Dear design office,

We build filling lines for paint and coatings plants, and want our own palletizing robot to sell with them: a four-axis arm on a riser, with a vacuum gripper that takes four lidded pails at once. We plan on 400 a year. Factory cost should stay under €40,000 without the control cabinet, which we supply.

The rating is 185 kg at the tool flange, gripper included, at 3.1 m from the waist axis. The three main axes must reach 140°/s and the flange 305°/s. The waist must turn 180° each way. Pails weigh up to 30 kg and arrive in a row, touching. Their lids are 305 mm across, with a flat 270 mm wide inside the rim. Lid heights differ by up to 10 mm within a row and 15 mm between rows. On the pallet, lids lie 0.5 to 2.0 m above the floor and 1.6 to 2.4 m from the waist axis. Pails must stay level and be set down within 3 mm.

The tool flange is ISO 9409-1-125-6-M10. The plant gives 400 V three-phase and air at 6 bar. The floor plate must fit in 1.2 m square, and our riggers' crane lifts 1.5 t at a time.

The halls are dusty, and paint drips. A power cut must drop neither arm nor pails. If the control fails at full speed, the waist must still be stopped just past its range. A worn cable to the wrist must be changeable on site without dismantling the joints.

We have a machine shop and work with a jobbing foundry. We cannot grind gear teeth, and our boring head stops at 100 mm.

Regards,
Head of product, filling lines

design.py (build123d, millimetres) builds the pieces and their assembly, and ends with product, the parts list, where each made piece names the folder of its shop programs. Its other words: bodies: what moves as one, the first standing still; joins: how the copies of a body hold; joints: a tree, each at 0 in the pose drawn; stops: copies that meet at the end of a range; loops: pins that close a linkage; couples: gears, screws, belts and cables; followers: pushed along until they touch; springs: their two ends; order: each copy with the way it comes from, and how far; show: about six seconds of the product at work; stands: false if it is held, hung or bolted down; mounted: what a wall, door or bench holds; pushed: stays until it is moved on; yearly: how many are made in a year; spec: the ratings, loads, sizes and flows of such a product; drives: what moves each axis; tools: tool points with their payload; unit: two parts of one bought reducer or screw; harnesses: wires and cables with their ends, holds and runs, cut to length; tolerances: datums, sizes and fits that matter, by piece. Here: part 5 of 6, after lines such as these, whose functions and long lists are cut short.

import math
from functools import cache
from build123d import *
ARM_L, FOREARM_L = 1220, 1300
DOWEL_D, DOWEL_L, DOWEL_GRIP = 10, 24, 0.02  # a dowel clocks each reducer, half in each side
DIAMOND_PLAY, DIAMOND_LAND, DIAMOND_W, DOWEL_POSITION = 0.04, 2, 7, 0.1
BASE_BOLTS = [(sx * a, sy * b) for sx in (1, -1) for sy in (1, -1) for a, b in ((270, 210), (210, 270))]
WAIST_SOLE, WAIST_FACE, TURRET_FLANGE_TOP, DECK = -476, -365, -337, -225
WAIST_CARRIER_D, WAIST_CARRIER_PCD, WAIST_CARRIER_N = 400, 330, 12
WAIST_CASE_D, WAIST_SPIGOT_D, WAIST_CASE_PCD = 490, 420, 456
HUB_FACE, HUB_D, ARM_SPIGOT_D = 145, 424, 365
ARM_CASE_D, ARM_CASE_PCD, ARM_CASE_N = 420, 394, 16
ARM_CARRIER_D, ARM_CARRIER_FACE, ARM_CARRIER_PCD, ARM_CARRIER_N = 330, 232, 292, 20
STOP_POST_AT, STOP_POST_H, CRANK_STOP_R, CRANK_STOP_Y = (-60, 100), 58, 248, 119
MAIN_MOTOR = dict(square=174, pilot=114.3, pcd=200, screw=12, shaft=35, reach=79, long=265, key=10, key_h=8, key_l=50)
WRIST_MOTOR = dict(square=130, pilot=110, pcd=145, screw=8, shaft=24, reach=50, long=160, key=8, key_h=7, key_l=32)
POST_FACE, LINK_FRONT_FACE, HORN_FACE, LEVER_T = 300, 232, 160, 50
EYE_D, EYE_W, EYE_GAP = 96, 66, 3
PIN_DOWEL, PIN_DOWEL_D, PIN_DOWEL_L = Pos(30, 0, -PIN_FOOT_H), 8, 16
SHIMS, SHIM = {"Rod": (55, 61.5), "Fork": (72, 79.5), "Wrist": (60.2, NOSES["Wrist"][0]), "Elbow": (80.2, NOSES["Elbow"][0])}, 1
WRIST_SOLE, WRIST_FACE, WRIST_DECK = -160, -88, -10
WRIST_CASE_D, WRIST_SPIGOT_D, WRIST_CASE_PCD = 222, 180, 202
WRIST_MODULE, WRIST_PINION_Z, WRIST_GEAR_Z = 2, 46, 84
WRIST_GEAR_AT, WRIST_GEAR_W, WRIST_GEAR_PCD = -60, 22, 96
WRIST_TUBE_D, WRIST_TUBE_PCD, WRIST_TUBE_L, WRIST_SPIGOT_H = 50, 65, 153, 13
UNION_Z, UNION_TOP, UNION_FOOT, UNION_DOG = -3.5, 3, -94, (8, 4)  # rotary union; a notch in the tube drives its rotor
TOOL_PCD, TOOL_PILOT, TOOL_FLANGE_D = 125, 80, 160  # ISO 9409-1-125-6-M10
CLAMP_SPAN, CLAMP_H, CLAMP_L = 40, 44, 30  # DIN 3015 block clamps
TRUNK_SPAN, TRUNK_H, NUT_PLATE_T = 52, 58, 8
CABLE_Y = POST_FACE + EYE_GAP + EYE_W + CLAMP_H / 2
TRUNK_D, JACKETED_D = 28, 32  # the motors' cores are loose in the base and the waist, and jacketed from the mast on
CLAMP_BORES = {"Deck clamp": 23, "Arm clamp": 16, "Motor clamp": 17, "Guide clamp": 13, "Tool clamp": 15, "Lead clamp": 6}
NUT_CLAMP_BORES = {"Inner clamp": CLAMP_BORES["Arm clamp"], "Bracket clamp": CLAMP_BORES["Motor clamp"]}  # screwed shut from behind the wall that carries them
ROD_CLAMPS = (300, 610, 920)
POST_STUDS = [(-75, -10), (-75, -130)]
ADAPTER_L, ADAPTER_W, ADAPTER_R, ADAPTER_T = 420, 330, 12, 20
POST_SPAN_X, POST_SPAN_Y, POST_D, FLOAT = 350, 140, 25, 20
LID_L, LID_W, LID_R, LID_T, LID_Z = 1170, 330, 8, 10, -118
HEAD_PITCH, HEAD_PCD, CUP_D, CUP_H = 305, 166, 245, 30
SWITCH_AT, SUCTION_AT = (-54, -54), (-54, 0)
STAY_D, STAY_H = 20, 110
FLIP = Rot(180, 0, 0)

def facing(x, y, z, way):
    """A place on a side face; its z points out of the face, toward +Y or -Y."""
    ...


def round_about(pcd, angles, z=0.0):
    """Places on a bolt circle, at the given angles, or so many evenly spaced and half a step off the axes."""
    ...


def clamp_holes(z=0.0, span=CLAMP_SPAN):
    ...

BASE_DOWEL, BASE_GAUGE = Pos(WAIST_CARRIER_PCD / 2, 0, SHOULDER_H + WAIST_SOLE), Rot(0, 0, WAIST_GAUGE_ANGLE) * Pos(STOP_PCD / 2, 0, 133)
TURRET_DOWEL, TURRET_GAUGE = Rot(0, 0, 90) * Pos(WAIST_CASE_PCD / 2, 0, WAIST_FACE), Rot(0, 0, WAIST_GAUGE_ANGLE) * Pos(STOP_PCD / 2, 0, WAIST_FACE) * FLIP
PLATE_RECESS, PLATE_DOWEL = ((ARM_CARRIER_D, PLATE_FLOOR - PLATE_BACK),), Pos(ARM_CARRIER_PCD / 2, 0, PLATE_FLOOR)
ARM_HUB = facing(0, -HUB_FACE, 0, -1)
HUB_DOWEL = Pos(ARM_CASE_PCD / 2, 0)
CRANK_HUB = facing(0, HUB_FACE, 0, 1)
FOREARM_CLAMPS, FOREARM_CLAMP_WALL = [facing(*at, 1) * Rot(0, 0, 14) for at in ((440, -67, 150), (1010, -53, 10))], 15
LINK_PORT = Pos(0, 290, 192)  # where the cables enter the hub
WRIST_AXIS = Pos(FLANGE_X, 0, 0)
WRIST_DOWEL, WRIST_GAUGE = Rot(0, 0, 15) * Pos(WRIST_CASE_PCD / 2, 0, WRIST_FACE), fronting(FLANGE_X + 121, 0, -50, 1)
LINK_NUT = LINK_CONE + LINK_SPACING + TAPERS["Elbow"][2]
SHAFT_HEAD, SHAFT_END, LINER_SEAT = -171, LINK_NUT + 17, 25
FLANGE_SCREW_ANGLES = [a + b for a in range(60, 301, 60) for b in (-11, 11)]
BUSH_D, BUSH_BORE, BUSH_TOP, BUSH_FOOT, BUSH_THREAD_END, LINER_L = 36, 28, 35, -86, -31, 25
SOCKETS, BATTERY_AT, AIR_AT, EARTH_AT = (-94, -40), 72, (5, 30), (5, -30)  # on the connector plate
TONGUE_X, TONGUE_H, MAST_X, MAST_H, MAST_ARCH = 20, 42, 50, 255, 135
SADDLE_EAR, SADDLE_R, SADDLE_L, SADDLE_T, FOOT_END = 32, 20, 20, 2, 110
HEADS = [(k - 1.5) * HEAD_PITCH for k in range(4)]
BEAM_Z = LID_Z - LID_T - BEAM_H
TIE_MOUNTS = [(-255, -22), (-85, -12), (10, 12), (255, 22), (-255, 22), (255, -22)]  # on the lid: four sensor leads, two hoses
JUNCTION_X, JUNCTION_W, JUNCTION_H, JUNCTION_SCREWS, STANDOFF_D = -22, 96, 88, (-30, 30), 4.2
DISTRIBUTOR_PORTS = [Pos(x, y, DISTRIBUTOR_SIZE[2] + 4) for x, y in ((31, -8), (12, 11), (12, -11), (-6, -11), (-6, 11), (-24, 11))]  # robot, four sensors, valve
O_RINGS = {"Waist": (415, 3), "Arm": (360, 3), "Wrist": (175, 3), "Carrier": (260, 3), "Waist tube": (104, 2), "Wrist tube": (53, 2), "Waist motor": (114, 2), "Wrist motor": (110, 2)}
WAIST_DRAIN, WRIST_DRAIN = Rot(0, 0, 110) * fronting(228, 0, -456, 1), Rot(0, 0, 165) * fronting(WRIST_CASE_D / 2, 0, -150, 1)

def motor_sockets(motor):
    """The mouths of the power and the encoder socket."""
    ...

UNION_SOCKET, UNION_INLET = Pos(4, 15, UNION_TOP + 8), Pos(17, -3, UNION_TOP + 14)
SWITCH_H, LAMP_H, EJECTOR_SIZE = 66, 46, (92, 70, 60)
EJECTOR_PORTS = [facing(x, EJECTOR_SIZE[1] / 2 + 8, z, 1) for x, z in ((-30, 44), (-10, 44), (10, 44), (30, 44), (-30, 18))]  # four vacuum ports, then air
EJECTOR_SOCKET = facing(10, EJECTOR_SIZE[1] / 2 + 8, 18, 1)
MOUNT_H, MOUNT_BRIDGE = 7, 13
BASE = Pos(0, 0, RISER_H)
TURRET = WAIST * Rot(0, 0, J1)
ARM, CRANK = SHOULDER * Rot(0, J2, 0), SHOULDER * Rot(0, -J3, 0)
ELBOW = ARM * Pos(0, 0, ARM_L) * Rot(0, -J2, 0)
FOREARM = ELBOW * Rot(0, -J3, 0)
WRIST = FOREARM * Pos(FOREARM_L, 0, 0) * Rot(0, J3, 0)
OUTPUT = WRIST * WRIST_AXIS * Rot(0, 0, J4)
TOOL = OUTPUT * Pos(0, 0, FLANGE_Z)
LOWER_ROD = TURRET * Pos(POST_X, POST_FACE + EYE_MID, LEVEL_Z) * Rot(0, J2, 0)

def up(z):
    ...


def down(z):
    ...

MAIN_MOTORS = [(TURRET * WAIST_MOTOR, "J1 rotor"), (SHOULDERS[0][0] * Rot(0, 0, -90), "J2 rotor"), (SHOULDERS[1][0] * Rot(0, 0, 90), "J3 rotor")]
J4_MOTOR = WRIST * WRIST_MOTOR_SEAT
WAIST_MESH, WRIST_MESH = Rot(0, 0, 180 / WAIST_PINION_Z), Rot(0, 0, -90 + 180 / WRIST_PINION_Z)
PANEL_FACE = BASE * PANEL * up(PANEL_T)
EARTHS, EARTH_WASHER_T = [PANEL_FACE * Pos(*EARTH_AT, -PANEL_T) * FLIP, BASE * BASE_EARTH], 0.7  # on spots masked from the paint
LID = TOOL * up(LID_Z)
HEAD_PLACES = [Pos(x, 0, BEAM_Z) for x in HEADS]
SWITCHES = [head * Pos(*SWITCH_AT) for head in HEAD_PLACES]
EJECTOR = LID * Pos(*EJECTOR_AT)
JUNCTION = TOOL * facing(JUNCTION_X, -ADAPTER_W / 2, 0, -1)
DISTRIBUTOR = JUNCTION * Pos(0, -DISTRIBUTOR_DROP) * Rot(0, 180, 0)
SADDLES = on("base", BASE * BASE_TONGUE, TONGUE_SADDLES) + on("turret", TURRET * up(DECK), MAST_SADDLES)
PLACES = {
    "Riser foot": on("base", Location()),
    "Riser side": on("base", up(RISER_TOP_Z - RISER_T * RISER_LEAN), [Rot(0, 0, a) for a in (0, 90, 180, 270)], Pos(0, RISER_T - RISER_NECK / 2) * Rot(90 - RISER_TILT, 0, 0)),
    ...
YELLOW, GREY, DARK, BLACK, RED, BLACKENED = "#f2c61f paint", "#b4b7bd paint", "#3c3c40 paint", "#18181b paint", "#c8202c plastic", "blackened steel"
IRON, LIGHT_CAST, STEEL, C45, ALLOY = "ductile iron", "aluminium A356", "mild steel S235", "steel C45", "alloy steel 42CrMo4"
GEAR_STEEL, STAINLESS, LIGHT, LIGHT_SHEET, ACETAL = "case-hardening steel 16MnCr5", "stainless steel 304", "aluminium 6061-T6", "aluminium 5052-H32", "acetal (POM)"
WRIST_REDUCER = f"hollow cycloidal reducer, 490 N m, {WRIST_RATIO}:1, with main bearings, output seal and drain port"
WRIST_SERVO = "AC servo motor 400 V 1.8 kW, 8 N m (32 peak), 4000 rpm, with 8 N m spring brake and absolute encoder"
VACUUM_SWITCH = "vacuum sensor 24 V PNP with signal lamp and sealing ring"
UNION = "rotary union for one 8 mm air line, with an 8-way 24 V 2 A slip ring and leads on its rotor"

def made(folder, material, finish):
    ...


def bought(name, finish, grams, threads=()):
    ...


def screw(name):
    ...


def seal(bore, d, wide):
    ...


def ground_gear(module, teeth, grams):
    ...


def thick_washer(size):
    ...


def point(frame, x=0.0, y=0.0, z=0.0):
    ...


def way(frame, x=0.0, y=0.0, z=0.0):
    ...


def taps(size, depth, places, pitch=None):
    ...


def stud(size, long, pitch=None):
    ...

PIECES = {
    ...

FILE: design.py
    "Elbow link": made("elbow_link", LIGHT_CAST, YELLOW),
    "Link ring": made("link_ring", C45, BLACKENED),
    "Link ring screw": screw("ISO4762 M6x16"),
    "Link cover": made("link_cover", STEEL, YELLOW),
    "Link cover screw": screw("ISO7380 M5x12"),
    "Hub gland": bought("split cable gland M32x1.5", "black plastic", 45, stud(32, 14, 1.5)),
    "Elbow cap": made("elbow_cap", STEEL, BLACK),
    "Elbow cap screw": screw("ISO7380 M5x12"),
    "Drive rod": made("drive_rod", IRON, YELLOW),
    "Fork pin": made("fork_pin", ALLOY, BLACKENED),
    "Fork pin screw": screw("ISO7380 M6x16"),
    "Fork sleeve": made("fork_sleeve", C45, "steel"),
    "Fork sleeve screw": screw("ISO4762 M16x40"),
    "Fork cone": bought("tapered roller bearing 32010X, 50 x 80 x 20", "steel", 250),
    "Fork cup": bought("tapered roller bearing 32010X, 50 x 80 x 20", "steel", 120),
    "Fork seal": seal(60, 72, 7),
    "Drive eye cover": made("drive_eye_cover", C45, YELLOW),
    "Eye cover screw": screw("ISO10642 M5x20"),
    "Lower rod": made("lower_rod", LIGHT_CAST, YELLOW),
    "Upper rod": made("upper_rod", LIGHT_CAST, YELLOW),
    "Rod pin": made("rod_pin", ALLOY, "steel"),
    "Pin dowel": {"bought": f"ISO2338 {PIN_DOWEL_D}x{PIN_DOWEL_L}"},
    "Rod pin washer": thick_washer(16),
    "Rod pin screw": screw("ISO4762 M16x45"),
    "Rod spacer": made("rod_spacer", C45, "steel"),
    "Rod locknut": bought("self-locking locknut DIN 981 KM7, M35x1.5", "steel", 55, taps(35, 8, [up(8)], 1.5)),
    "Rod cone": bought("tapered roller bearing 32007X, 35 x 62 x 18", "steel", 150),
    "Rod cup": bought("tapered roller bearing 32007X, 35 x 62 x 18", "steel", 70),
    "Rod seal": seal(42, 55, 7),
    "Rod cap": made("rod_cap", C45, BLACKENED),
    "Rod cap screw": screw("ISO7380 M5x12"),
    "Wrist housing": made("wrist_housing", LIGHT_CAST, YELLOW),
    "Wrist stub": made("wrist_stub", ALLOY, "steel"),
    "Wrist stub screw": screw("ISO4762 M10x100"),
    "Wrist sleeve": made("wrist_sleeve", C45, "steel"),
    "Wrist cone": bought("tapered roller bearing 32012X, 60 x 95 x 23", "steel", 400),
    "Wrist cup": bought("tapered roller bearing 32012X, 60 x 95 x 23", "steel", 190),
    "Wrist pivot seal": seal(70, 85, 8),
    "Wrist cap": made("wrist_cap", STEEL, BLACK),
    "Wrist cap screw": screw("ISO7380 M5x12"),
    "Wrist case": bought(WRIST_REDUCER, BLACK, 7000, taps(8, 14, [WRIST_DRAIN])),
    "Wrist case screw": screw("ISO4762 M8x70"),
    "Wrist carrier": bought(WRIST_REDUCER, "steel", 8000, taps(8, -18, round_about(TOOL_PCD, FLANGE_SCREW_ANGLES, WRIST_SOLE)) + taps(4, -11, round_about(WRIST_TUBE_PCD, 4, WRIST_SOLE + 3))),
    "Wrist input": bought(WRIST_REDUCER, "steel", 1700, taps(6, 12, round_about(WRIST_GEAR_PCD, 4, WRIST_GEAR_AT))),
    "Wrist gear": ground_gear(WRIST_MODULE, WRIST_GEAR_Z, 3130),
    "Wrist gear screw": screw("ISO4762 M6x25"),
    "Wrist bearing inner": bought("ball bearing 61814, 70 x 90 x 10", "steel", 70),
    "Wrist bearing outer": bought("ball bearing 61814, 70 x 90 x 10", "steel", 70),
    "Wrist tube seal": seal(50, 65, 8),
    "Wrist tube": made("wrist_tube", C45, BLACKENED),
    "Wrist tube screw": screw("ISO4762 M4x12"),
    "Union stator": bought(UNION, BLACK, 180),
    "Union rotor": bought(UNION, "aluminium", 270),
    "Union screw": screw("ISO4762 M4x16"),
    "Tool flange": made("tool_flange", C45, BLACKENED),
    "Tool flange screw": screw("ISO4762 M8x25"),
    "Wrist motor frame": bought(WRIST_SERVO, BLACK, 2600),
    "Wrist motor stator": bought(WRIST_SERVO, "copper", 3400),
    "Wrist motor brake": bought(WRIST_SERVO, "steel", 1200),
    "Wrist motor encoder": bought(WRIST_SERVO, "black plastic", 200),
    "Wrist motor cap": bought(WRIST_SERVO, RED, 300),
    "Wrist motor rotor": bought(WRIST_SERVO, "steel", 2300, taps(10, -24, [up(-WRIST_MOTOR["reach"])])),
    "Wrist key": bought("parallel key DIN 6885 A 8x7x32", "steel", 13),
    "Wrist pinion": ground_gear(WRIST_MODULE, WRIST_PINION_Z, 1310),
    "Wrist motor screw": screw("ISO4762 M8x25"),
    "Cable tongue": made("cable_tongue", STEEL, YELLOW),
    "Cable mast": made("cable_mast", STEEL, YELLOW),
    "Trunk saddle": bought(f"rubber-lined saddle clamp, bore {TRUNK_D}", "zinc steel", 50),
    "Mast saddle": bought(f"rubber-lined saddle clamp, bore {JACKETED_D}", "zinc steel", 50),
    "Saddle screw": screw("ISO7380 M5x8"),
    "Wrist bracket": made("wrist_bracket", STEEL, "zinc steel"),
    "Bracket screw": screw("ISO4762 M6x16"),
    "Post stud": made("post_stud", C45, BLACKENED),
    "Post bracket": made("post_bracket", STEEL, YELLOW),
    "Post bracket screw": screw("ISO4762 M10x20"),
    "Clamp screw": screw("ISO4762 M6x55"),
    "Short clamp screw": screw("ISO4762 M6x50"),
    "Trunk screw": screw("ISO4762 M6x70"),
    "Forearm clamp screw": screw("ISO7380 M6x60"),
    "Cable channel": made("cable_channel", STEEL, YELLOW),
    "Channel screw": screw("ISO4762 M6x55"),
    "Pilot ring": made("pilot_ring", LIGHT, "aluminium"),
    "Tool dowel": {"bought": f"ISO2338 {DOWEL_D}x{DOWEL_L}"},
    "Adapter plate": made("adapter_plate", LIGHT, "aluminium"),
    "Adapter screw": screw("ISO4762 M10x35"),
    "Guide bush": made("guide_bush", C45, "nickel"),
    "Bush liner": bought(f"PTFE-lined wrapped bush ISO 3547, {POST_D} x {BUSH_BORE} x {LINER_L}", "steel", 23),
    "Bush locknut": bought("self-locking locknut DIN 981 KM7, M35x1.5", "steel", 55, taps(35, 8, [up(8)], 1.5)),
    "Guide post": made("guide_post", ALLOY, "chrome"),
    "Foot washer": thick_washer(12),
    "Guide post screw": screw("ISO4762 M12x25"),
    "Post washer": thick_washer(16),
    "Post nut": {"bought": "ISO7040 M16", "finish": BLACKENED},
    "Float spring": made("float_spring", STAINLESS, "stainless steel"),
    "Beam lid": made("beam_lid", LIGHT, "aluminium"),
    "Cross bar": made("cross_bar", LIGHT, "aluminium"),
    "Lid screw": screw("ISO7380 M8x25"),
    "Beam tray": made("beam_tray", LIGHT_SHEET, "aluminium"),
    "Tray screw": screw("ISO7380 M8x20"),
    "Tray stay": made("tray_stay", LIGHT, "aluminium"),
    "Stay screw": {"bought": "ISO7380 M10x20", "finish": "stainless steel"},
    "Head disc": made("head_disc", LIGHT, "aluminium"),
    "Suction cup": made("suction_cup", "rubber NBR", "black rubber"),
    "Head screw": screw("ISO4762 M6x12"),
    "Hose fitting": bought("push-in fitting M10 with sealing ring, for 8 mm hose", "nickel", 18, stud(10, 9)),
    "Vacuum switch": bought(VACUUM_SWITCH, "black plastic", 70, stud(10, 9)),
    "Switch lamp": bought(VACUUM_SWITCH, "#e8203c plastic", 3),
    "Lid grommet": bought("rubber grommet for a 32 hole", "black rubber", 8) | {"material": "rubber"},
    "Ejector block": bought("four-station two-stage vacuum ejector, 1.2 nozzles, 67 l/min of suction each, with check valves and a 24 V 2 W 5/2 solenoid valve: sucks at rest, blows off when on", "dark grey plastic", 700),
    "Ejector screw": screw("ISO4762 M5x60"),
    "Junction plate": made("junction_plate", LIGHT_SHEET, "aluminium"),
    "Junction plate screw": screw("ISO7380 M5x12"),
    "Standoff": {"bought": "STANDOFF M3x8"},
    "Distributor": bought("potted sensor distribution box IP67, 24 V, five M8 sockets with suppressor diodes, one M12 8-pole plug", "black plastic", 110),
    "Distributor screw": screw("ISO4762 M3x12"),
    "Tie mount": bought("screw-on cable tie mount", "black plastic", 2),
    "Mount screw": screw("ISO7380 M5x12"),
    "Trunk clamp": bought(f"two-part cable clamp DIN 3015, bore {TRUNK_D}", "black plastic", 90),
    **{name: bought(f"two-part cable clamp DIN 3015 with nut plate, bore {bore}", "black plastic", 95, taps(6, NUT_PLATE_T, clamp_holes(CLAMP_H))) for name, bore in NUT_CLAMP_BORES.items()},
    **{f"{name} shim": bought(f"laminated steel shim {bore} x {d} x 1.5, in layers of 0.025", "steel", round((d * d - bore * bore) / 160)) for name, (bore, d) in SHIMS.items()},
    **{name: bought(f"two-part cable clamp DIN 3015, bore {bore}", "black plastic", 45) for name, bore in CLAMP_BORES.items()},
    **{f"{name} O-ring": {"bought": f"ORING {bore}x{cord}"} for name, (bore, cord) in O_RINGS.items()},
}
PIECES["Rod pin"]["threads"] = [{"male": True, "d": 35, "pitch": 1.5, "from": [0, 0, 67], "to": [0, 0, 57]}]
PIECES["Elbow shaft"]["threads"] = [{"male": True, "d": 80, "pitch": 2, "from": [0, 0, SHAFT_END], "to": [0, 0, LINK_NUT - 2]}]
PIECES["Guide bush"]["threads"] = [{"male": True, "d": 35, "pitch": 1.5, "from": [0, 0, BUSH_THREAD_END], "to": [0, 0, 1.5 - ADAPTER_T]}]
PIECES["Post stud"]["threads"], PIECES["Stop post"]["threads"] = stud(10, 16), stud(12, 18)
PIECES["Turret"]["threads"] = taps(10, 18, [facing(x, POST_FACE, z, 1) for x, z in POST_STUDS]) + taps(12, 20, [Pos(*STOP_POST_AT, DECK)])


# ---------------------------------------------------------------- order of assembly
def each(name, share=0, of=1):
    """The copies of a piece, or one of several equal shares of them."""
    count = len(PLACES[name]) // of
    return [f"{name}-{k + 1}" for k in range(share * count, (share + 1) * count)]


def put(direction, travel, *batches):
    """One step for each batch, all from the same side."""
    return [{"put": batch if isinstance(batch, list) else [batch], "from": direction, "travel": travel} for batch in batches]


def bench(name, first, *steps):
    return {"group": name, "steps": [{"put": first if isinstance(first, list) else [first]}, *steps]}


def servo(size, k):
    return [f"{size} motor {part}-{k}" for part in ("frame", "stator", "brake", "encoder", "cap", "rotor")]


def bearing(name, k):
    return [f"{name} cup-{k}", f"{name} cone-{k}"]


ABOVE, BELOW, REAR = [0, 0, 1], [0, 0, -1], [-1, 0, 0]
LEFT, RIGHT, AHEAD, BEHIND = way(TURRET, y=1), way(TURRET, y=-1), way(TURRET, x=1), way(TURRET, x=-1)


def straight_in(name, *numbers, travel=40):
    """Copies that each come along their own axis."""
    return [step for n in numbers for step in put(way(PLACES[name][n - 1][1], z=1), travel, f"{name}-{n}")]


def under_crank(*names):
    """Copies that come in from behind, and then down onto the turret's deck."""
    return {"put": list(names), "path": [[100 * v for v in ABOVE], [700 * v for v in BEHIND]]}


def input_sleeve(drive):
    """A hollow reducer's input sleeve comes loose with it, and stands on the press's anvil to take its bearing."""
    return bench(f"{drive.lower()} input", f"{drive} input-1", *put(ABOVE, 100, f"{drive} gear-1", each(f"{drive} gear screw"), [f"{drive} bearing inner-1", f"{drive} bearing outer-1"]))


def shoulder_steps(k, outside, inside):
    n, motor = k + 1, k + 2
    return [bench(f"reducer {n}", [f"Arm case-{n}", f"Arm carrier-{n}"], *put(inside, 60, f"Arm O-ring-{n}")),
            bench(f"plate {n}", f"Motor plate-{n}", *put(inside, 40, f"Reducer dowel-{k + 5}")),
            *put(outside, 300, f"Reducer dowel-{k + 3}", f"@reducer {n}", each("Arm case screw", k, 2), f"Carrier O-ring-{n}", f"@plate {n}", each("Motor plate screw", k, 2), each("Arm carrier screw", k, 2),
                 [f"Input seal-{n}", f"Grease nipple-{motor}", f"Grease plug-{motor}"]),
            bench(f"motor {motor}", servo("Main", motor), *put(way(MAIN_MOTORS[n][0] * WAIST_MESH, x=1), 120, f"Main key-{motor}"), *put(inside, 150, f"Arm input-{n}", f"Arm input washer-{n}", f"Arm input screw-{n}")),
            *put(outside, 400, f"@motor {motor}", each("Main motor screw", n, 3))]


def eye_steps(k, cap_side, pin_side):
    n = k + 1
    return [*put(cap_side, 120, f"Rod seal-{n}", bearing("Rod", 2 * n - 1)), *put(pin_side, 120, f"Rod pin-{n}"),
            *put(cap_side, 120, bearing("Rod", 2 * n), f"Rod spacer-{n}", f"Rod locknut-{n}", f"Rod shim-{n}", f"Rod cap-{n}", each("Rod cap screw", k, 5))]


# The second half of each cable clamp and of the gland follows the harness, with the screws, and cups are pressed in apart from their cones
ORDER = [
    {"put": ["Base-1"]},  # on trestles; the arm is built and wired before it goes onto its riser
    bench("peg", "Stop peg-1", *put(ABOVE, 60, "Stretch link-1", "Stop cage-1", "Peg buffer-1")),
    input_sleeve("Waist"),
    *put(ABOVE, 200, "@peg", each("Cage screw"), "Reducer dowel-1", ["Waist carrier-1", "Waist case-1"], "Waist O-ring-1", "@waist input"),
    *put(BELOW, 450, each("Waist carrier screw"), "Waist tube O-ring-1", "Waist tube-1", each("Waist tube screw")), *straight_in("Drain plug", 1),
    bench("turret", "Turret-1", *put(BELOW, 200, ["Waist seal-1", "Reducer dowel-2"]), *put(LEFT, 40, "Pin dowel-1"), *straight_in("Stop post", 1), *straight_in("Stop pad", 1, 2, 3, 7, 8)),
    *put(ABOVE, 800, "@turret", each("Turret screw"), ["Grease nipple-1", "Grease plug-1"]),
    bench("motor 1", servo("Main", 1), *put(way(MAIN_MOTORS[0][0] * WAIST_MESH, x=1), 120, "Main key-1"), *put(BELOW, 100, "Waist pinion-1", "Pinion washer-1", "Pinion screw-1")),
    bench("lower arm", "Lower arm-1", *straight_in("Stop pad", 4, 5, 6), *straight_in("Drain plug", 2), *straight_in("Pivot nipple", 3, 4), *straight_in("Relief valve", 3, 4)),
    *put(ABOVE, 600, "Waist motor O-ring-1", "@motor 1", each("Main motor screw", 0, 3), "@lower arm"),
    *shoulder_steps(0, RIGHT, LEFT),
    *[bench(f"eye cover {n}", f"Drive eye cover-{n}", *put(RIGHT, 40, f"Fork seal-{2 * n}")) for n in (1, 2)],
    bench("drive rod", "Drive rod-1", *[step for n in (1, 2) for step in put(LEFT, 120, f"Fork seal-{2 * n - 1}", bearing("Fork", 2 * n - 1), bearing("Fork", 2 * n), f"Fork shim-{n}",
                                                                             f"@eye cover {n}", each("Eye cover screw", n - 1, 2))], *straight_in("Pivot nipple", 1, 2), *straight_in("Relief valve", 1, 2)),
    bench("crank", "Crank-1", *straight_in("Drain plug", 3), *put(way(ARM, x=-1), 300, "@drive rod"), *put(LEFT, 200, "Fork pin-1", each("Fork pin screw", 0, 2)), *put(RIGHT, 100, "Fork sleeve-1", "Fork sleeve screw-1")),
    *put(way(ARM, x=-1), 700, "@crank"),
    *shoulder_steps(1, LEFT, RIGHT),
    *put(way(ARM, z=1), 400, "Forearm-1"),
    *put(LEFT, 200, "Fork pin-2", each("Fork pin screw", 1, 2)), *put(RIGHT, 100, "Fork sleeve-2", "Fork sleeve screw-2"),
    *put(RIGHT, 500, "Elbow sleeve-1", "Elbow seal-1", "Elbow shim-1", bearing("Elbow", 1), "Elbow shaft-1"), *straight_in("Shaft screw", 1, travel=60),
    *put(LEFT, 250, "Elbow sleeve-2", "Elbow seal-2", "Elbow shim-2", bearing("Elbow", 2), "Link sleeve-1", "Elbow outer seal-1"),
    input_sleeve("Wrist"),
    bench("wrist reducer", ["Wrist case-1", "Wrist carrier-1"], *put(ABOVE, 100, "Wrist O-ring-1", "@wrist input"), *straight_in("Drain plug", 4)),
    bench("motor 4", servo("Wrist", 1), *put(way(J4_MOTOR * WRIST_MESH, x=1), 100, "Wrist key-1"), *put(BELOW, 80, "Wrist pinion-1", "Pinion washer-2", "Pinion screw-2")),
    bench("wrist", "Wrist housing-1", *put(LEFT, 40, "Pin dowel-4"), *straight_in("Pivot nipple", 5, 6), *straight_in("Relief valve", 5, 6),
          *put(BELOW, 200, ["Wrist tube seal-1", "Reducer dowel-7"], "@wrist reducer", each("Wrist case screw"), "Wrist tube O-ring-1", "Wrist tube-1", each("Wrist tube screw"), "Tool flange-1", each("Tool flange screw")),
          *put(ABOVE, 400, "Wrist motor O-ring-1", "@motor 4", each("Wrist motor screw"), ["Union stator-1", "Union rotor-1"], each("Union screw"),
               ["Grease nipple-4", "Grease plug-4", "Wrist bracket-1"], each("Bracket screw", 1, 3))),
    *put(AHEAD, 300, "@wrist"),
    *[step for k, outside in enumerate((RIGHT, LEFT)) for step in put(outside, 200, f"Wrist sleeve-{k + 1}", f"Wrist pivot seal-{k + 1}", f"Wrist shim-{k + 1}", bearing("Wrist", k + 1), f"Wrist stub-{k + 1}",
                                                                    each("Wrist stub screw", k, 2), f"Wrist cap-{k + 1}", each("Wrist cap screw", k, 2))],
    bench("upper rod", "Upper rod-1", *eye_steps(2, RIGHT, LEFT), *eye_steps(3, LEFT, RIGHT), *straight_in("Pivot nipple", 8, 9), *straight_in("Relief valve", 7, 8)),
    *put(LEFT, 200, "@upper rod"), *put(RIGHT, 100, "Rod pin washer-4", "Rod pin screw-4"),
    bench("elbow link", "Elbow link-1", *put(LEFT, 200, "Elbow seal-3", bearing("Elbow", 3), "Pin dowel-2"), *put(RIGHT, 40, "Pin dowel-3"), *straight_in("Pivot nipple", 7)),
    *put(LEFT, 250, "@elbow link", ["Link spacer-1", "Link cup spacer-1"], "Elbow shim-3", bearing("Elbow", 4), "Elbow locknut-1", "Link ring-1", each("Link ring screw"), "Shaft liner-1",
         "Rod pin washer-3", "Rod pin screw-3", "Rod cap-5", each("Rod cap screw", 4, 5)),
    *put(RIGHT, 60, "Shaft plug-1", "Elbow cap-1", each("Elbow cap screw")),
    bench("lower rod", "Lower rod-1", *eye_steps(0, LEFT, RIGHT), *eye_steps(1, LEFT, RIGHT), *straight_in("Pivot nipple", 10, 11), *straight_in("Relief valve", 9, 10)),
    *put(LEFT, 200, "@lower rod", each("Post stud"), "Post bracket-1", each("Post bracket screw")),
    *[{"put": each(name, 0, 2), "path": [[70 * v for v in RIGHT], [900 * v for v in BEHIND]]} for name in ("Rod pin washer", "Rod pin screw")],
    # the clamps; then the harness is laid, and they are shut
    under_crank("Deck clamp-1"), *put(ABOVE, 400, "Arm clamp-4"), *put(RIGHT, 100, "Motor clamp-1"), *put(LEFT, 100, each("Arm clamp")[:3]), *put(BEHIND, 200, ["Guide clamp-1", "Inner clamp-1"]), *put(BELOW, 100, "Bracket clamp-1"),
    *[{"put": [f"Inner clamp-{k + 2}"], "path": [[-(at.position.Y + CLAMP_H / 2) * v for v in LEFT], [160 * v for v in way(FOREARM, z=-1)]]} for k, at in enumerate(FOREARM_CLAMPS)],
    *put(ABOVE, 100, "Hub gland-1"), *put(REAR, 250, "Earth washer-2"), *put(BELOW, 150, "Cable tongue-1", each("Bracket screw", 2, 3), "Trunk clamp-1", each("Trunk screw")),
    *put(REAR, 60, "Trunk saddle-1", each("Saddle screw")[:2]), bench("mast", "Cable mast-1", *put(BEHIND, 60, each("Mast saddle"), each("Saddle screw")[2:])),
    *put(ABOVE, 120, "@mast", each("Bracket screw", 0, 3)),
    under_crank(*each("Clamp screw")[:2]), *put(ABOVE, 400, each("Clamp screw")[2:4]),
    *put(RIGHT, 100, each("Clamp screw")[4:], each("Forearm clamp screw")), *put(BEHIND, 100, each("Short clamp screw")[4:6]),
    *put(LEFT, 100, each("Short clamp screw")[:4], "Cable channel-1", each("Channel screw"), "Link cover-1", each("Link cover screw")),
    bench("connector plate", "Connector plate-1", *put(REAR, 100, each("Panel socket") + ["Battery case-1", "Air inlet-1"], each("Panel screw")), *put([1, 0, 0], 100, ["Air inlet nut-1", "Earth washer-1"], "Earth screw-1")),
    *put(REAR, 150, "Earth screw-2", "@connector plate", each("Connector plate screw"), each("Cell"), "Battery lid-1", "Battery lid screw-1"),
    bench("riser", "Riser foot-1", *[step for k in range(4) for step in put(way(Rot(0, 0, 90 * k), y=-1), 300, f"Riser side-{k + 1}")], *put(ABOVE, 100, "Riser top-1", each("Base dowel"))),
    *put(BELOW, 300, "@riser"),  # the arm is lowered onto it by its four eyes
    *[{"put": [f"{name}-{k}"], "path": [[0, 0, 80], [4 * x, 4 * y, 0]]} for name in ("Base washer", "Base screw") for k, (x, y) in enumerate(BASE_BOLTS, 1)],
    # the gripper; its posts find their places in the bushes before the lid is screwed to them
    bench("junction", "Junction plate-1", *put(way(JUNCTION, z=1), 30, each("Standoff")), *put(way(DISTRIBUTOR, z=1), 40, "Distributor-1", each("Distributor screw"))),
    bench("adapter", "Adapter plate-1", *put(ABOVE, 120, each("Guide bush"), each("Bush liner", 0, 2), ["Pilot ring-1", "Tool dowel-1"]), *put(BELOW, 100, each("Bush liner", 1, 2), each("Bush locknut")),
          *put(way(JUNCTION, z=1), 60, "@junction", each("Junction plate screw"))),
    *put(BELOW, 200, "@adapter", each("Adapter screw"), ["Tool clamp-1", "Lead clamp-1"], each("Short clamp screw")[6:], each("Float spring"), each("Guide post")),
    *put(ABOVE, 30, each("Post washer"), each("Post nut")),
    bench("lid", "Beam lid-1", *put(BELOW, 60, each("Cross bar")), *put(ABOVE, 200, each("Lid screw"), each("Lid grommet"), "Ejector block-1", each("Ejector screw"), each("Tie mount"), each("Mount screw"))),
    *put(BELOW, 150, "@lid", each("Foot washer"), each("Guide post screw")),
    *[step for k in (0, 1) for step in (
        bench(f"tray {k + 1}", f"Beam tray-{2 - k}", *put(BELOW, 60, each("Suction cup", k, 2), each("Head disc", k, 2)),
              *put(ABOVE, 200, each("Head screw", k, 2), each("Hose fitting", k, 2), *[[f"Vacuum switch-{n}", f"Switch lamp-{n}"] for n in (2 * k + 1, 2 * k + 2)], each("Tray stay", k, 2)),
              *put(way(TOOL, y=-1), 40, each("Stay screw", k, 4)), *put(way(TOOL, y=1), 40, each("Stay screw", k + 2, 4))),
        *put(BELOW, 200, f"@tray {k + 1}"))],
    *put(way(TOOL, y=-1), 40, each("Tray screw", 0, 2)), *put(way(TOOL, y=1), 40, each("Tray screw", 1, 2)),
]

# ---------------------------------------------------------------- wiring
# All rails come from the controller's cabinet, through the two sockets on the base:
#   400 V three-phase, one servo amplifier an axis: 18 A each at full holding torque for J1 to J3, 4 A for J4 (power socket, screened cables, M23 plugs)
#   90 V DC, one brake output an axis, 0.5 A (the same cables); the stop buttons drop the amplifiers' contactors and these outputs
#   5 V, 0.15 A and a data pair for each encoder (signal socket, screened cables, M17 plugs); 6 V from the cells, on a third pair, keeps their count
#   24 V, 0.2 A, fused at 1 A, four inputs for the vacuum sensors and one output for the valve (signal socket, screened cable, slip ring, distributor)
#   air, 6 bar and 230 l/min, from the base through the rotary union to the ejectors; the valve is on only to let go, so a power cut drops no pail
# The power socket's own PE contact earths the connector plate and the base; each screen ends on its socket's shield frame and on its plug's shell.
MOTORS = [(frame, MAIN_MOTOR, "Main", k + 1) for k, (frame, rotor) in enumerate(MAIN_MOTORS)] + [(J4_MOTOR, WRIST_MOTOR, "Wrist", 1)]
# Cores in the order of their plug's contacts. The third contact of an M23 power plug is the leading earth, and carries the shell.
MOTOR_CORES = {"U": "brown", "V": "black", "PE": "green-yellow", "BRAKE+": "red", "BRAKE-": "blue", "W": "grey"}
ENCODER_CORES = {"+5V_": "red", "0V_": "black", "DATA+": "white", "DATA-": "blue", "+6V": "orange", "0VB": "brown"}
TOOL_CORES = {"+24V": "red", "0V": "blue", "VAC1": "white", "VAC2": "grey", "VAC3": "violet", "VAC4": "orange", "VALVE": "yellow"}
# Only a hose warranted for 380 degrees of twist a metre is bought
HOSE = {"kind": "PU hose 8x6", "d": 8}


def end(copy, by, frame, **more):
    """A wire end or socket whose mouth is a place, the way out along its z."""
    row = list(Vector(way(frame, z=1)).cross(Vector(more["exit"]))) if "exit" in more else way(frame, y=1)
    return {"on": copy, "by": by, "at": point(frame), "out": way(frame, z=1), "row": row, **more}


def terminals(copy, frame, rows, across):
    pins = {str(k + 1): point(frame, 7 * (k % across - (across - 1) / 2), 7 * (k // across - (rows - 1) / 2)) for k in range(rows * across)}
    return end(copy, "ferrule", frame, pins=pins)


def clamped(name, k=1, high=CLAMP_H / 2):
    frame = PLACES[name][k - 1][1]
    return {"by": f"{name}-{k}", "at": point(frame, z=high), "along": way(frame, x=1)}


def spot(frame, at, along, **more):
    return {"at": point(frame, *at), "along": way(frame, *along), **more}


def run(frame, *via, cover="sleeve"):
    """A run whose points are given in a link's frame."""
    return {"via": [point(frame, *v) if isinstance(v, tuple) else v for v in via]} | ({"cover": cover} if cover else {})


def motor_cable(n):
    """Its kind and its cores: net, contact in the base, contact in the plug, size, colour, amps."""
    size, d, amps = (4, 11.9, 18) if n < 4 else (1, 7.5, 4)
    cores = [(net if net == "PE" else f"{net}{n}", f"power.{6 * n + k - 6}", k, f"{0.5 if 'BRAKE' in net else size} mm2 flex 600 V", colour, 0.5 if "BRAKE" in net else amps * (net != "PE"))
             for k, (net, colour) in enumerate(MOTOR_CORES.items(), 1)]
    return {"kind": f"4x{size}+2x0.5 screened robot cable 600 V", "d": d}, cores + [("PE", f"power.{24 + n}", 3, "1 mm2 flex", "screen", 0)]


def encoder_cable(n):
    cores = [(f"{net}{n}" if k < 5 else net, f"signal.{4 * n + k - 4}" if k < 5 else f"cells.{2 * n + k - 6}", k, f"{0.25 if k < 3 else 0.14} mm2 flex", colour, 0.15 if k < 3 else 0.01)
             for k, (net, colour) in enumerate(ENCODER_CORES.items(), 1)]
    return {"kind": "2x0.25+4x0.14 twisted pair screened robot cable", "d": 5}, cores + [("SCREEN", f"signal.{24 + n}", 8, "0.25 mm2 flex", "screen", 0)]


def tool_cable(size=0.14, d=5.2):
    cores = [(net, f"signal.{16 + k}", k, f"{size} mm2 flex", colour, 0.2) for k, (net, colour) in enumerate(TOOL_CORES.items(), 1)]
    return {"kind": f"7x{size} screened robot cable", "d": d}, cores + [("SCREEN", "signal.29", 8, "0.25 mm2 flex", "screen", 0)]


def stripped(strip, cables, onward=None):
    """Cables, by their plugs, whose jackets end at a strip; and their cores from there to the contacts in the base, or to a second strip."""
    jacketed, loose = [], []
    for plug, (cable, cores) in cables.items():
        cores = list(enumerate(cores, len(loose) + 1))
        jacketed.append(cable | {"from": strip, "to": plug, "cores": [[net, str(k), str(pin), f"{colour} {size}", amps] for k, (net, contact, pin, size, colour, amps) in cores]})
        loose += [[net, f"{onward}.{k}" if onward else contact, f"{strip}.{k}", f"{size} {colour}", amps] for k, (net, contact, pin, size, colour, amps) in cores]
    return jacketed, loose


def pin_to_pin(first, second, cable, cores):
    return cable | {"from": first, "to": second, "cores": [[net, str(pin), str(pin), f"{colour} {size}", amps] for net, contact, pin, size, colour, amps in cores]}


PLUG_EXITS = [(way(MOTORS[0][0], y=1), BELOW), (BEHIND, BEHIND), (BEHIND, BEHIND), (LEFT, LEFT)]


def motor_plugs(*axes):
    return {f"{name}{n}": end(f"{size} motor {part}-{k}", plug, frame * socket * Rot(0, 90, 0), exit=leave) for n, (frame, motor, size, k) in enumerate(MOTORS, 1) if n in axes
            for name, part, plug, socket, leave in zip(("motor", "encoder"), ("frame", "cap"), ("M23 6", "M17 8"), motor_sockets(motor), PLUG_EXITS[n - 1])}


# The forearm's harness parts from the arm's under the lower rod's channel. Its plugs there, 18 across at most, pass the elbow shaft and the link's port one by one.
# The power pair is M-coded, for 630 V; the tool's pair has its pins where the encoder's has its sockets
COUPLINGS = {"J4 pair": ("M12 power 6", -11, 9), "encoder pair": ("M12 8", 11, 9), "tool pair": ("M12 8", 11, -11), "hose pair": ("fitting", -11, -11)}
COUPLING_AT = LOWER_ROD * Pos(0, (EYE_W + CLAMP_H) / 2, sum(ROD_CLAMPS[1:]) / 2)


def couplings(other, toward):
    return {name: {"by": plug, "mates": f"{other}.{name}", "body": "lower rod", "at": point(COUPLING_AT, x, y), "out": way(COUPLING_AT, z=toward), "keyed": "pins and sockets change sides"}
            for name, (plug, x, y) in COUPLINGS.items()}


def coupling_runs(clamp):
    return [run(LOWER_ROD, clamp, long, name, cover=None) for name, long in zip(COUPLINGS, (111, 117, 117, 157))]


# Where a joint twists them, in the waist and in the elbow, the motors' cores lie loose in the sleeve. The clamps there are shut at mid-travel, J1 = 0 and J3 = -58.
# The waist then gives 340 degrees a metre each way and the elbow 290 to 380; the hose bears 380, the thin screened cables 385, the loose cores 820.
POWER_CABLES, POWER_CORES = stripped("power jackets", {plug: motor_cable(n) for n, plug in enumerate(("motor1", "motor2", "motor3", "J4 pair"), 1)})
SIGNAL_CABLES, SIGNAL_CORES = stripped("signal jackets", {plug: encoder_cable(n) for n, plug in enumerate(("encoder1", "encoder2", "encoder3", "encoder pair"), 1)} | {"tool pair": tool_cable()})
HUB_CABLES, ELBOW_CORES = stripped("hub jacket", {"J4 pair": motor_cable(4)}, "forearm jacket")

ARM_HARNESS = {
    "name": "Arm", "after": "Trunk clamp-1",
    "ends": {
        "power": terminals("Panel socket-1", PANEL_FACE * Pos(SOCKETS[0], 0, -12) * FLIP, 8, 4),
        "signal": terminals("Panel socket-2", PANEL_FACE * Pos(SOCKETS[1], 0, -12) * FLIP, 8, 4),
        "cells": terminals("Battery case-1", PANEL_FACE * Pos(BATTERY_AT, 0, -60) * FLIP, 4, 2),
        "air": end("Air inlet-1", "fitting", PANEL_FACE * Pos(*AIR_AT, -22) * FLIP),
        **{f"earth{k}": {"on": f"Earth screw-{k}", "by": "ring M6", "at": point(at, z=EARTH_WASHER_T), "out": [0, 1, 0] if k > 1 else ABOVE, "row": way(at, z=1)} for k, at in enumerate(EARTHS, 1)},
        "signal jackets": spot(BASE, (-395, 25, 60), (1, 0, -0.3), by="strip"),
        "power jackets": spot(SADDLES[1][1], (-SADDLE_L, 0, SADDLE_R), (1, 0, 0), by="strip", body="turret"),
        **motor_plugs(1, 2, 3), **couplings("Forearm", -1),
    },
    "holds": {
        "earths": spot(BASE, (-405, 96, 88), (1, 0, 0)),
        "trunk": clamped("Trunk clamp", high=TRUNK_H / 2),
        "tongue": clamped("Trunk saddle", high=SADDLE_R) | {"after": "Trunk saddle-1"}, **{f"mast {k}": clamped("Mast saddle", k, SADDLE_R) | {"after": "@mast"} for k in (1, 2)},
        "right": spot(TURRET, (10, -190, -186), (0, -1, -0.15)),
        "cheek": clamped("Motor clamp"), "at J2": spot(TURRET, (180, -285, -186), (1, -0.2, 0)),
        "deck clamp": clamped("Deck clamp"), "left": spot(TURRET, (8, 280, -203), (0, 1, 0)),
        "bracket": clamped("Bracket clamp"),
        "post": clamped("Inner clamp"), "rod 1": clamped("Arm clamp"), "rod 2": clamped("Arm clamp", 2),
    },
    "runs": [
        # service loops lie in the box, so that the connector plate comes 170 off with all its leads on
        run(BASE, "power", 85, "earths", 410, (-345, 85, 92), (-330, 30, 98), (-375, -40, 98), (-340, -95, 92), "trunk", cover="ties"),
        run(BASE, "earth1", 190, (-470, 0, 105), (-440, 60, 110), "earths", cover=None), run(BASE, "earth2", 260, (-420, 100, 138), (-460, 120, 130), (-450, 125, 70), "earths", cover=None),
        run(BASE, "signal", 100, "signal jackets", cover="ties"), run(BASE, "cells", 160, (-415, -50, 70), (-440, 0, 60), "signal jackets", cover="ties"),
        run(BASE, "signal jackets", 380, (-340, 45, 38), (-285, 25, 30), (-320, -35, 30), (-310, -80, 62), "trunk", cover="ties"),
        run(BASE, "air", 450, (-420, -20, 118), (-400, -90, 105), (-385, -120, 50), (-330, -115, 30), (-290, -85, 70), "trunk", cover=None),
        run(BASE, "trunk", 305, (-150, -58, 62), (-90, -35, 28), (-35, -14, 28), "tongue", cover="ties"),
        run(TURRET, "tongue", 548, "power jackets", SADDLE_L, "mast 1", 236, (MAST_X - SADDLE_R, -MAST_ARCH / 2, 99), "mast 2", 240, (22, -130, -110), "right"),
        run(TURRET, "right", 275, (-5, -300, -176), (-90, -335, -170), "motor1", cover=None), run(TURRET, "right", 430, (-20, -305, -165), (-130, -320, -90), "encoder1", cover=None),
        run(TURRET, "right", 152, (30, -260, -190), "cheek", 76, "at J2"), run(TURRET, "at J2", 215, "motor2", cover=None), run(TURRET, "at J2", 360, (260, -440, -165), "encoder2", cover=None),
        run(TURRET, "mast 2", 440, (50, -125, -85), (95, -70, -160), (104, 10, -192), "deck clamp", 200, (5, 185, -203), "left"),
        run(TURRET, "left", 255, (60, 375, -212), "bracket"), run(TURRET, "bracket", 230, "motor3", cover=None), run(TURRET, "bracket", 280, (290, 470, -175), "encoder3", cover=None),
        run(TURRET, "left", 300, (-4, 375, -140), "post"),
        run(TURRET, "post", 615, (-85, CABLE_Y, 290), "rod 1", cover="grey sleeve"),
        run(LOWER_ROD, "rod 1", 314, "rod 2"), *coupling_runs("rod 2"),
    ],
    "wires": [*POWER_CORES, *SIGNAL_CORES, *[["PE", f"power.{28 + k}", f"earth{k}.1", "4 mm2 green-yellow"] for k in (1, 2)]],
    "cables": [*POWER_CABLES, *SIGNAL_CABLES, HOSE | {"from": "air", "to": "hose pair"}],
}

FOREARM_HARNESS = {
    "name": "Forearm", "after": "Trunk clamp-1",
    "ends": {
        **couplings("Arm", 1), **motor_plugs(4),
        "hub jacket": spot(ELBOW * LINK_PORT, (0, 0, -60), (0, 0, -1), by="strip", body="elbow link"),
        "forearm jacket": spot(FOREARM * FOREARM_CLAMPS[0], (-CLAMP_L, 0, CLAMP_H / 2), (1, 0, 0), by="strip", body="forearm"),
        "union": end("Union stator-1", "M12 8", WRIST * WRIST_AXIS * UNION_SOCKET),
        "union air": end("Union stator-1", "fitting", WRIST * WRIST_AXIS * UNION_INLET),
    },
    "holds": {
        "rod 3": clamped("Arm clamp", 3), "gland": spot(ELBOW * LINK_PORT, (0, 0, 10), (0, 0, -1), by="Hub gland-1"),
        "forearm 1": clamped("Inner clamp", 2), "forearm 2": clamped("Inner clamp", 3),
        "wrist": clamped("Arm clamp", 4), "guide": clamped("Guide clamp"),
    },
    "runs": [
        *coupling_runs("rod 3"),
        run(ELBOW, "rod 3", 900, (-460, CABLE_Y, 250), (-250, 360, 350), (-55, 305, 330), "gland", cover="grey sleeve"),
        run(FOREARM, "gland", 70, "hub jacket", 875, point(ELBOW, 0, 310, 70), (0, 250, 0), (0, 70, 0), (50, 0, 35), (170, -30, 130), "forearm jacket", CLAMP_L, "forearm 1"),
        run(FOREARM, "forearm 1", 605, "forearm 2"),
        run(FOREARM, "forearm 2", 585, (FOREARM_L, 0, -12), "wrist"),
        run(WRIST, "wrist", 285, (245, -22, 26), (305, -38, 40), (370, -42, 40), "motor4", cover=None), run(WRIST, "wrist", 370, (250, -30, 22), (310, -34, 40), (365, -15, 110), "encoder4", cover=None),
        run(WRIST, "wrist", 440, (245, -18, 45), (300, -20, 75), (350, -5, 130), (340, 0, 190), (297, 0, 210), (258, 0, 175), "guide", cover=None),
        run(WRIST, "guide", 77, "union", cover=None), run(WRIST, "guide", 111, "union air", cover=None),
    ],
    "wires": ELBOW_CORES,
    "cables": [*HUB_CABLES, *stripped("forearm jacket", {"motor4": motor_cable(4)})[0], pin_to_pin("encoder pair", "encoder4", *encoder_cable(4)), pin_to_pin("tool pair", "union", *tool_cable()),
               HOSE | {"from": "hose pair", "to": "union air"}],
}

# From the union's rotor, which turns with the gripper, to the plug and the fitting at which the gripper comes off
TOOL_HARNESS = {
    "name": "Tool", "after": "Tool clamp-1",
    "ends": {"rotor": end("Union rotor-1", "lead", OUTPUT * down(UNION_FOOT)),
             "distributor": end("Distributor-1", "M12 8", DISTRIBUTOR * DISTRIBUTOR_PORTS[0]), "ejector": end("Ejector block-1", "fitting", EJECTOR * EJECTOR_PORTS[4], after="Guide post screw-4")},
    "holds": {"adapter": clamped("Tool clamp"), "lead": clamped("Lead clamp")},
    "runs": [run(TOOL, "rotor", 202, (0, 0, 30), (0, 14, -26), "adapter"),
             run(TOOL, "adapter", 270, (-45, 150, -44), (-92, 90, -44), "lead", 115, "distributor", cover=None), run(TOOL, "adapter", 360, (42, 155, -60), (76, 70, -88), "ejector", cover=None)],
    "cables": [pin_to_pin("rotor", "distributor", *tool_cable(0.25, 6.4)), HOSE | {"from": "rotor", "to": "ejector"}],
}


def lead(name, first, second, via, cable, mount=None):
    """A cable or hose of the gripper; a long one is tied to a mount on the lid."""
    holds = {"tie": spot(LID * Pos(*TIE_MOUNTS[mount - 1]), (MOUNT_BRIDGE, 0, MOUNT_H + cable["d"] / 2), (1, 0, 0), tie=f"Tie mount-{mount}")} if mount else {}
    return {"name": name, "after": "Guide post screw-4", "ends": {"a": first, "b": second}, "holds": holds, "runs": [run(TOOL, "a", *via, "b", cover=None)], "cables": [cable | {"from": "a", "to": "b"}]}


def to_head(x, y):
    """Down through a head's grommet, and past its stay."""
    return [(x - math.copysign(40, x), y, -84), (x, y, LID_Z - LID_T / 2), (x - 30, 2 * y, BEAM_Z + STAY_H)]


def distributor_port(k):
    return end("Distributor-1", "M8 3", DISTRIBUTOR * DISTRIBUTOR_PORTS[k], keyed=NUMBERED)


SENSOR_LEADS, NUMBERED = ((300, 360), (140, 225), (160, 280), (390, 340)), "numbered sleeves, and cut to length"
VACUUM_HOSES = ((1, 5, [375, (0, 0, -84), (-175, 20, -100), "tie", 415]), (0, None, [435]), (3, None, [325]), (2, 6, [215, (175, -25, -95), "tie", 395]))  # ejector's port, tie mount, way along the lid
# Contact 2 of an M8 plug is its black pin, which the standard numbers 4
HARNESSES = [
    ARM_HARNESS,
    FOREARM_HARNESS,
    TOOL_HARNESS,
    *[lead(f"Sensor {k + 1}", distributor_port(k + 1), end(f"Vacuum switch-{k + 1}", "M8 3", TOOL * SWITCHES[k] * up(SWITCH_H), keyed=NUMBERED),
           [near, (JUNCTION_X - DISTRIBUTOR_PORTS[k + 1].position.X, -60, -75), *[(math.copysign(150, x), TIE_MOUNTS[k][1], -104)] * (abs(x) > HEAD_PITCH), "tie", far, *to_head(x, -6)[:2]],
           {"kind": "3x0.25 robot cable", "d": 4.3, "cores": [["+24V", "1", "1", "brown", 0.03], [f"VAC{k + 1}", "2", "2", "black", 0.01], ["0V", "3", "3", "blue", 0.03]]}, k + 1)
      for k, (x, (near, far)) in enumerate(zip(HEADS, SENSOR_LEADS))],
    *[lead(f"Vacuum {k + 1}", end("Ejector block-1", "fitting", EJECTOR * EJECTOR_PORTS[port]), end(f"Hose fitting-{k + 1}", "fitting", TOOL * HEAD_PLACES[k] * Pos(*SUCTION_AT, 22)),
           [*along, *to_head(x, 5)], HOSE, mount) for k, (x, (port, mount, along)) in enumerate(zip(HEADS, VACUUM_HOSES))],
    lead("Valve", distributor_port(5), end("Ejector block-1", "M8 3", EJECTOR * EJECTOR_SOCKET), [215, (12, -45, -65), (50, -5, -88)],
         {"kind": "2x0.25 robot cable", "d": 4, "cores": [["VALVE", "2", "2", "black", 0.09], ["0V", "3", "3", "blue", 0.09]]}),
]


# ---------------------------------------------------------------- the product
def hinge(name, carrier, mover, frame, axis, **more):
    return {"name": name, "type": "hinge", "on": carrier, "moves": mover, "at": point(frame), "axis": axis, **more}


def pressed(name, *hosts):
    """Each copy of a piece sits tight in its host."""
    return [[copy, host, "press"] for copy, host in zip(each(name), hosts)]


def reducer_seat(dowel_at, pcd, pilot, middle):
    """The drawing of a reducer's seat: its face is datum A and its pilot B, whose middle lies so far above the face; the dowel's hole is reamed in a jig that centres in the pilot."""
    face, wall = point(dowel_at, y=DOWEL_D), point(dowel_at, x=(pilot - pcd) / 2, z=middle)
    return {"general": "ISO 2768-mK", "datums": [face, wall], "features": [{"at": point(dowel_at, z=-DOWEL_L / 4), "position": DOWEL_POSITION}]}


BODIES = {}
for name, places in PLACES.items():
    for copy, (body, place) in zip(each(name), places):
        BODIES.setdefault(body, []).append(copy)

product = {
    "name": "Four-axis palletizing robot with four-pail gripper",
    "yearly": 400,
    "pieces": PIECES,
    "bodies": BODIES,
    "joins": [
        *[[f"Riser side-{k}", other, "weld"] for k in (1, 2, 3, 4) for other in ("Riser foot-1", "Riser top-1", f"Riser side-{k % 4 + 1}")],  # MAG fillet and corner welds
        # seals, ball bearings, wrapped bushes and standoffs are sold with their interference, and are drawn at the nominal size
        *pressed("Waist seal", "Turret-1"), *pressed("Waist bearing inner", "Waist input-1"), *pressed("Input seal", *each("Motor plate")),
        *pressed("Elbow cup", *["Lower arm-1"] * 2, *["Elbow link-1"] * 2), *pressed("Elbow seal", "Lower arm-1", "Lower arm-1", "Elbow link-1"), *pressed("Elbow outer seal", "Lower arm-1"),
        *pressed("Fork cup", *["Drive rod-1"] * 4), *pressed("Fork seal", "Drive rod-1", "Drive eye cover-1", "Drive rod-1", "Drive eye cover-2"),
        *pressed("Rod cup", *["Lower rod-1"] * 4, *["Upper rod-1"] * 4), *pressed("Rod seal", *["Lower rod-1"] * 2, *["Upper rod-1"] * 2),
        *pressed("Wrist cup", *["Wrist housing-1"] * 2), *pressed("Wrist pivot seal", *["Wrist housing-1"] * 2), *pressed("Wrist tube seal", "Wrist housing-1"),
        *pressed("Wrist bearing inner", "Wrist input-1"), *pressed("Bush liner", *each("Guide bush") * 2), *pressed("Tool dowel", "Adapter plate-1"),
        *pressed("Standoff", *["Junction plate-1"] * 2), *pressed("Base dowel", *["Riser top-1"] * 2), *pressed("Shaft liner", "Elbow shaft-1"), *pressed("Shaft plug", "Elbow shaft-1"),
        *pressed("Reducer dowel", "Base-1", "Turret-1", "Lower arm-1", "Crank-1", *each("Motor plate"), "Wrist housing-1"), *pressed("Pin dowel", "Turret-1", "Elbow link-1", "Elbow link-1", "Wrist housing-1"),
    ],
    "tolerances": {
        "Base": reducer_seat(BASE_DOWEL, WAIST_CARRIER_PCD, WAIST_CARRIER_D, 3),
        "Turret": reducer_seat(TURRET_DOWEL * FLIP, WAIST_CASE_PCD, WAIST_SPIGOT_D, -9),
        "Lower arm": reducer_seat(ARM_HUB * HUB_DOWEL, ARM_CASE_PCD, ARM_SPIGOT_D, -13),
        "Crank": reducer_seat(CRANK_HUB * HUB_DOWEL, ARM_CASE_PCD, ARM_SPIGOT_D, -13),
        "Motor plate": reducer_seat(PLATE_DOWEL * FLIP, ARM_CARRIER_PCD, ARM_CARRIER_D, 4),
        "Wrist housing": reducer_seat(WRIST_AXIS * WRIST_DOWEL * FLIP, WRIST_CASE_PCD, WRIST_SPIGOT_D, -8),
    },
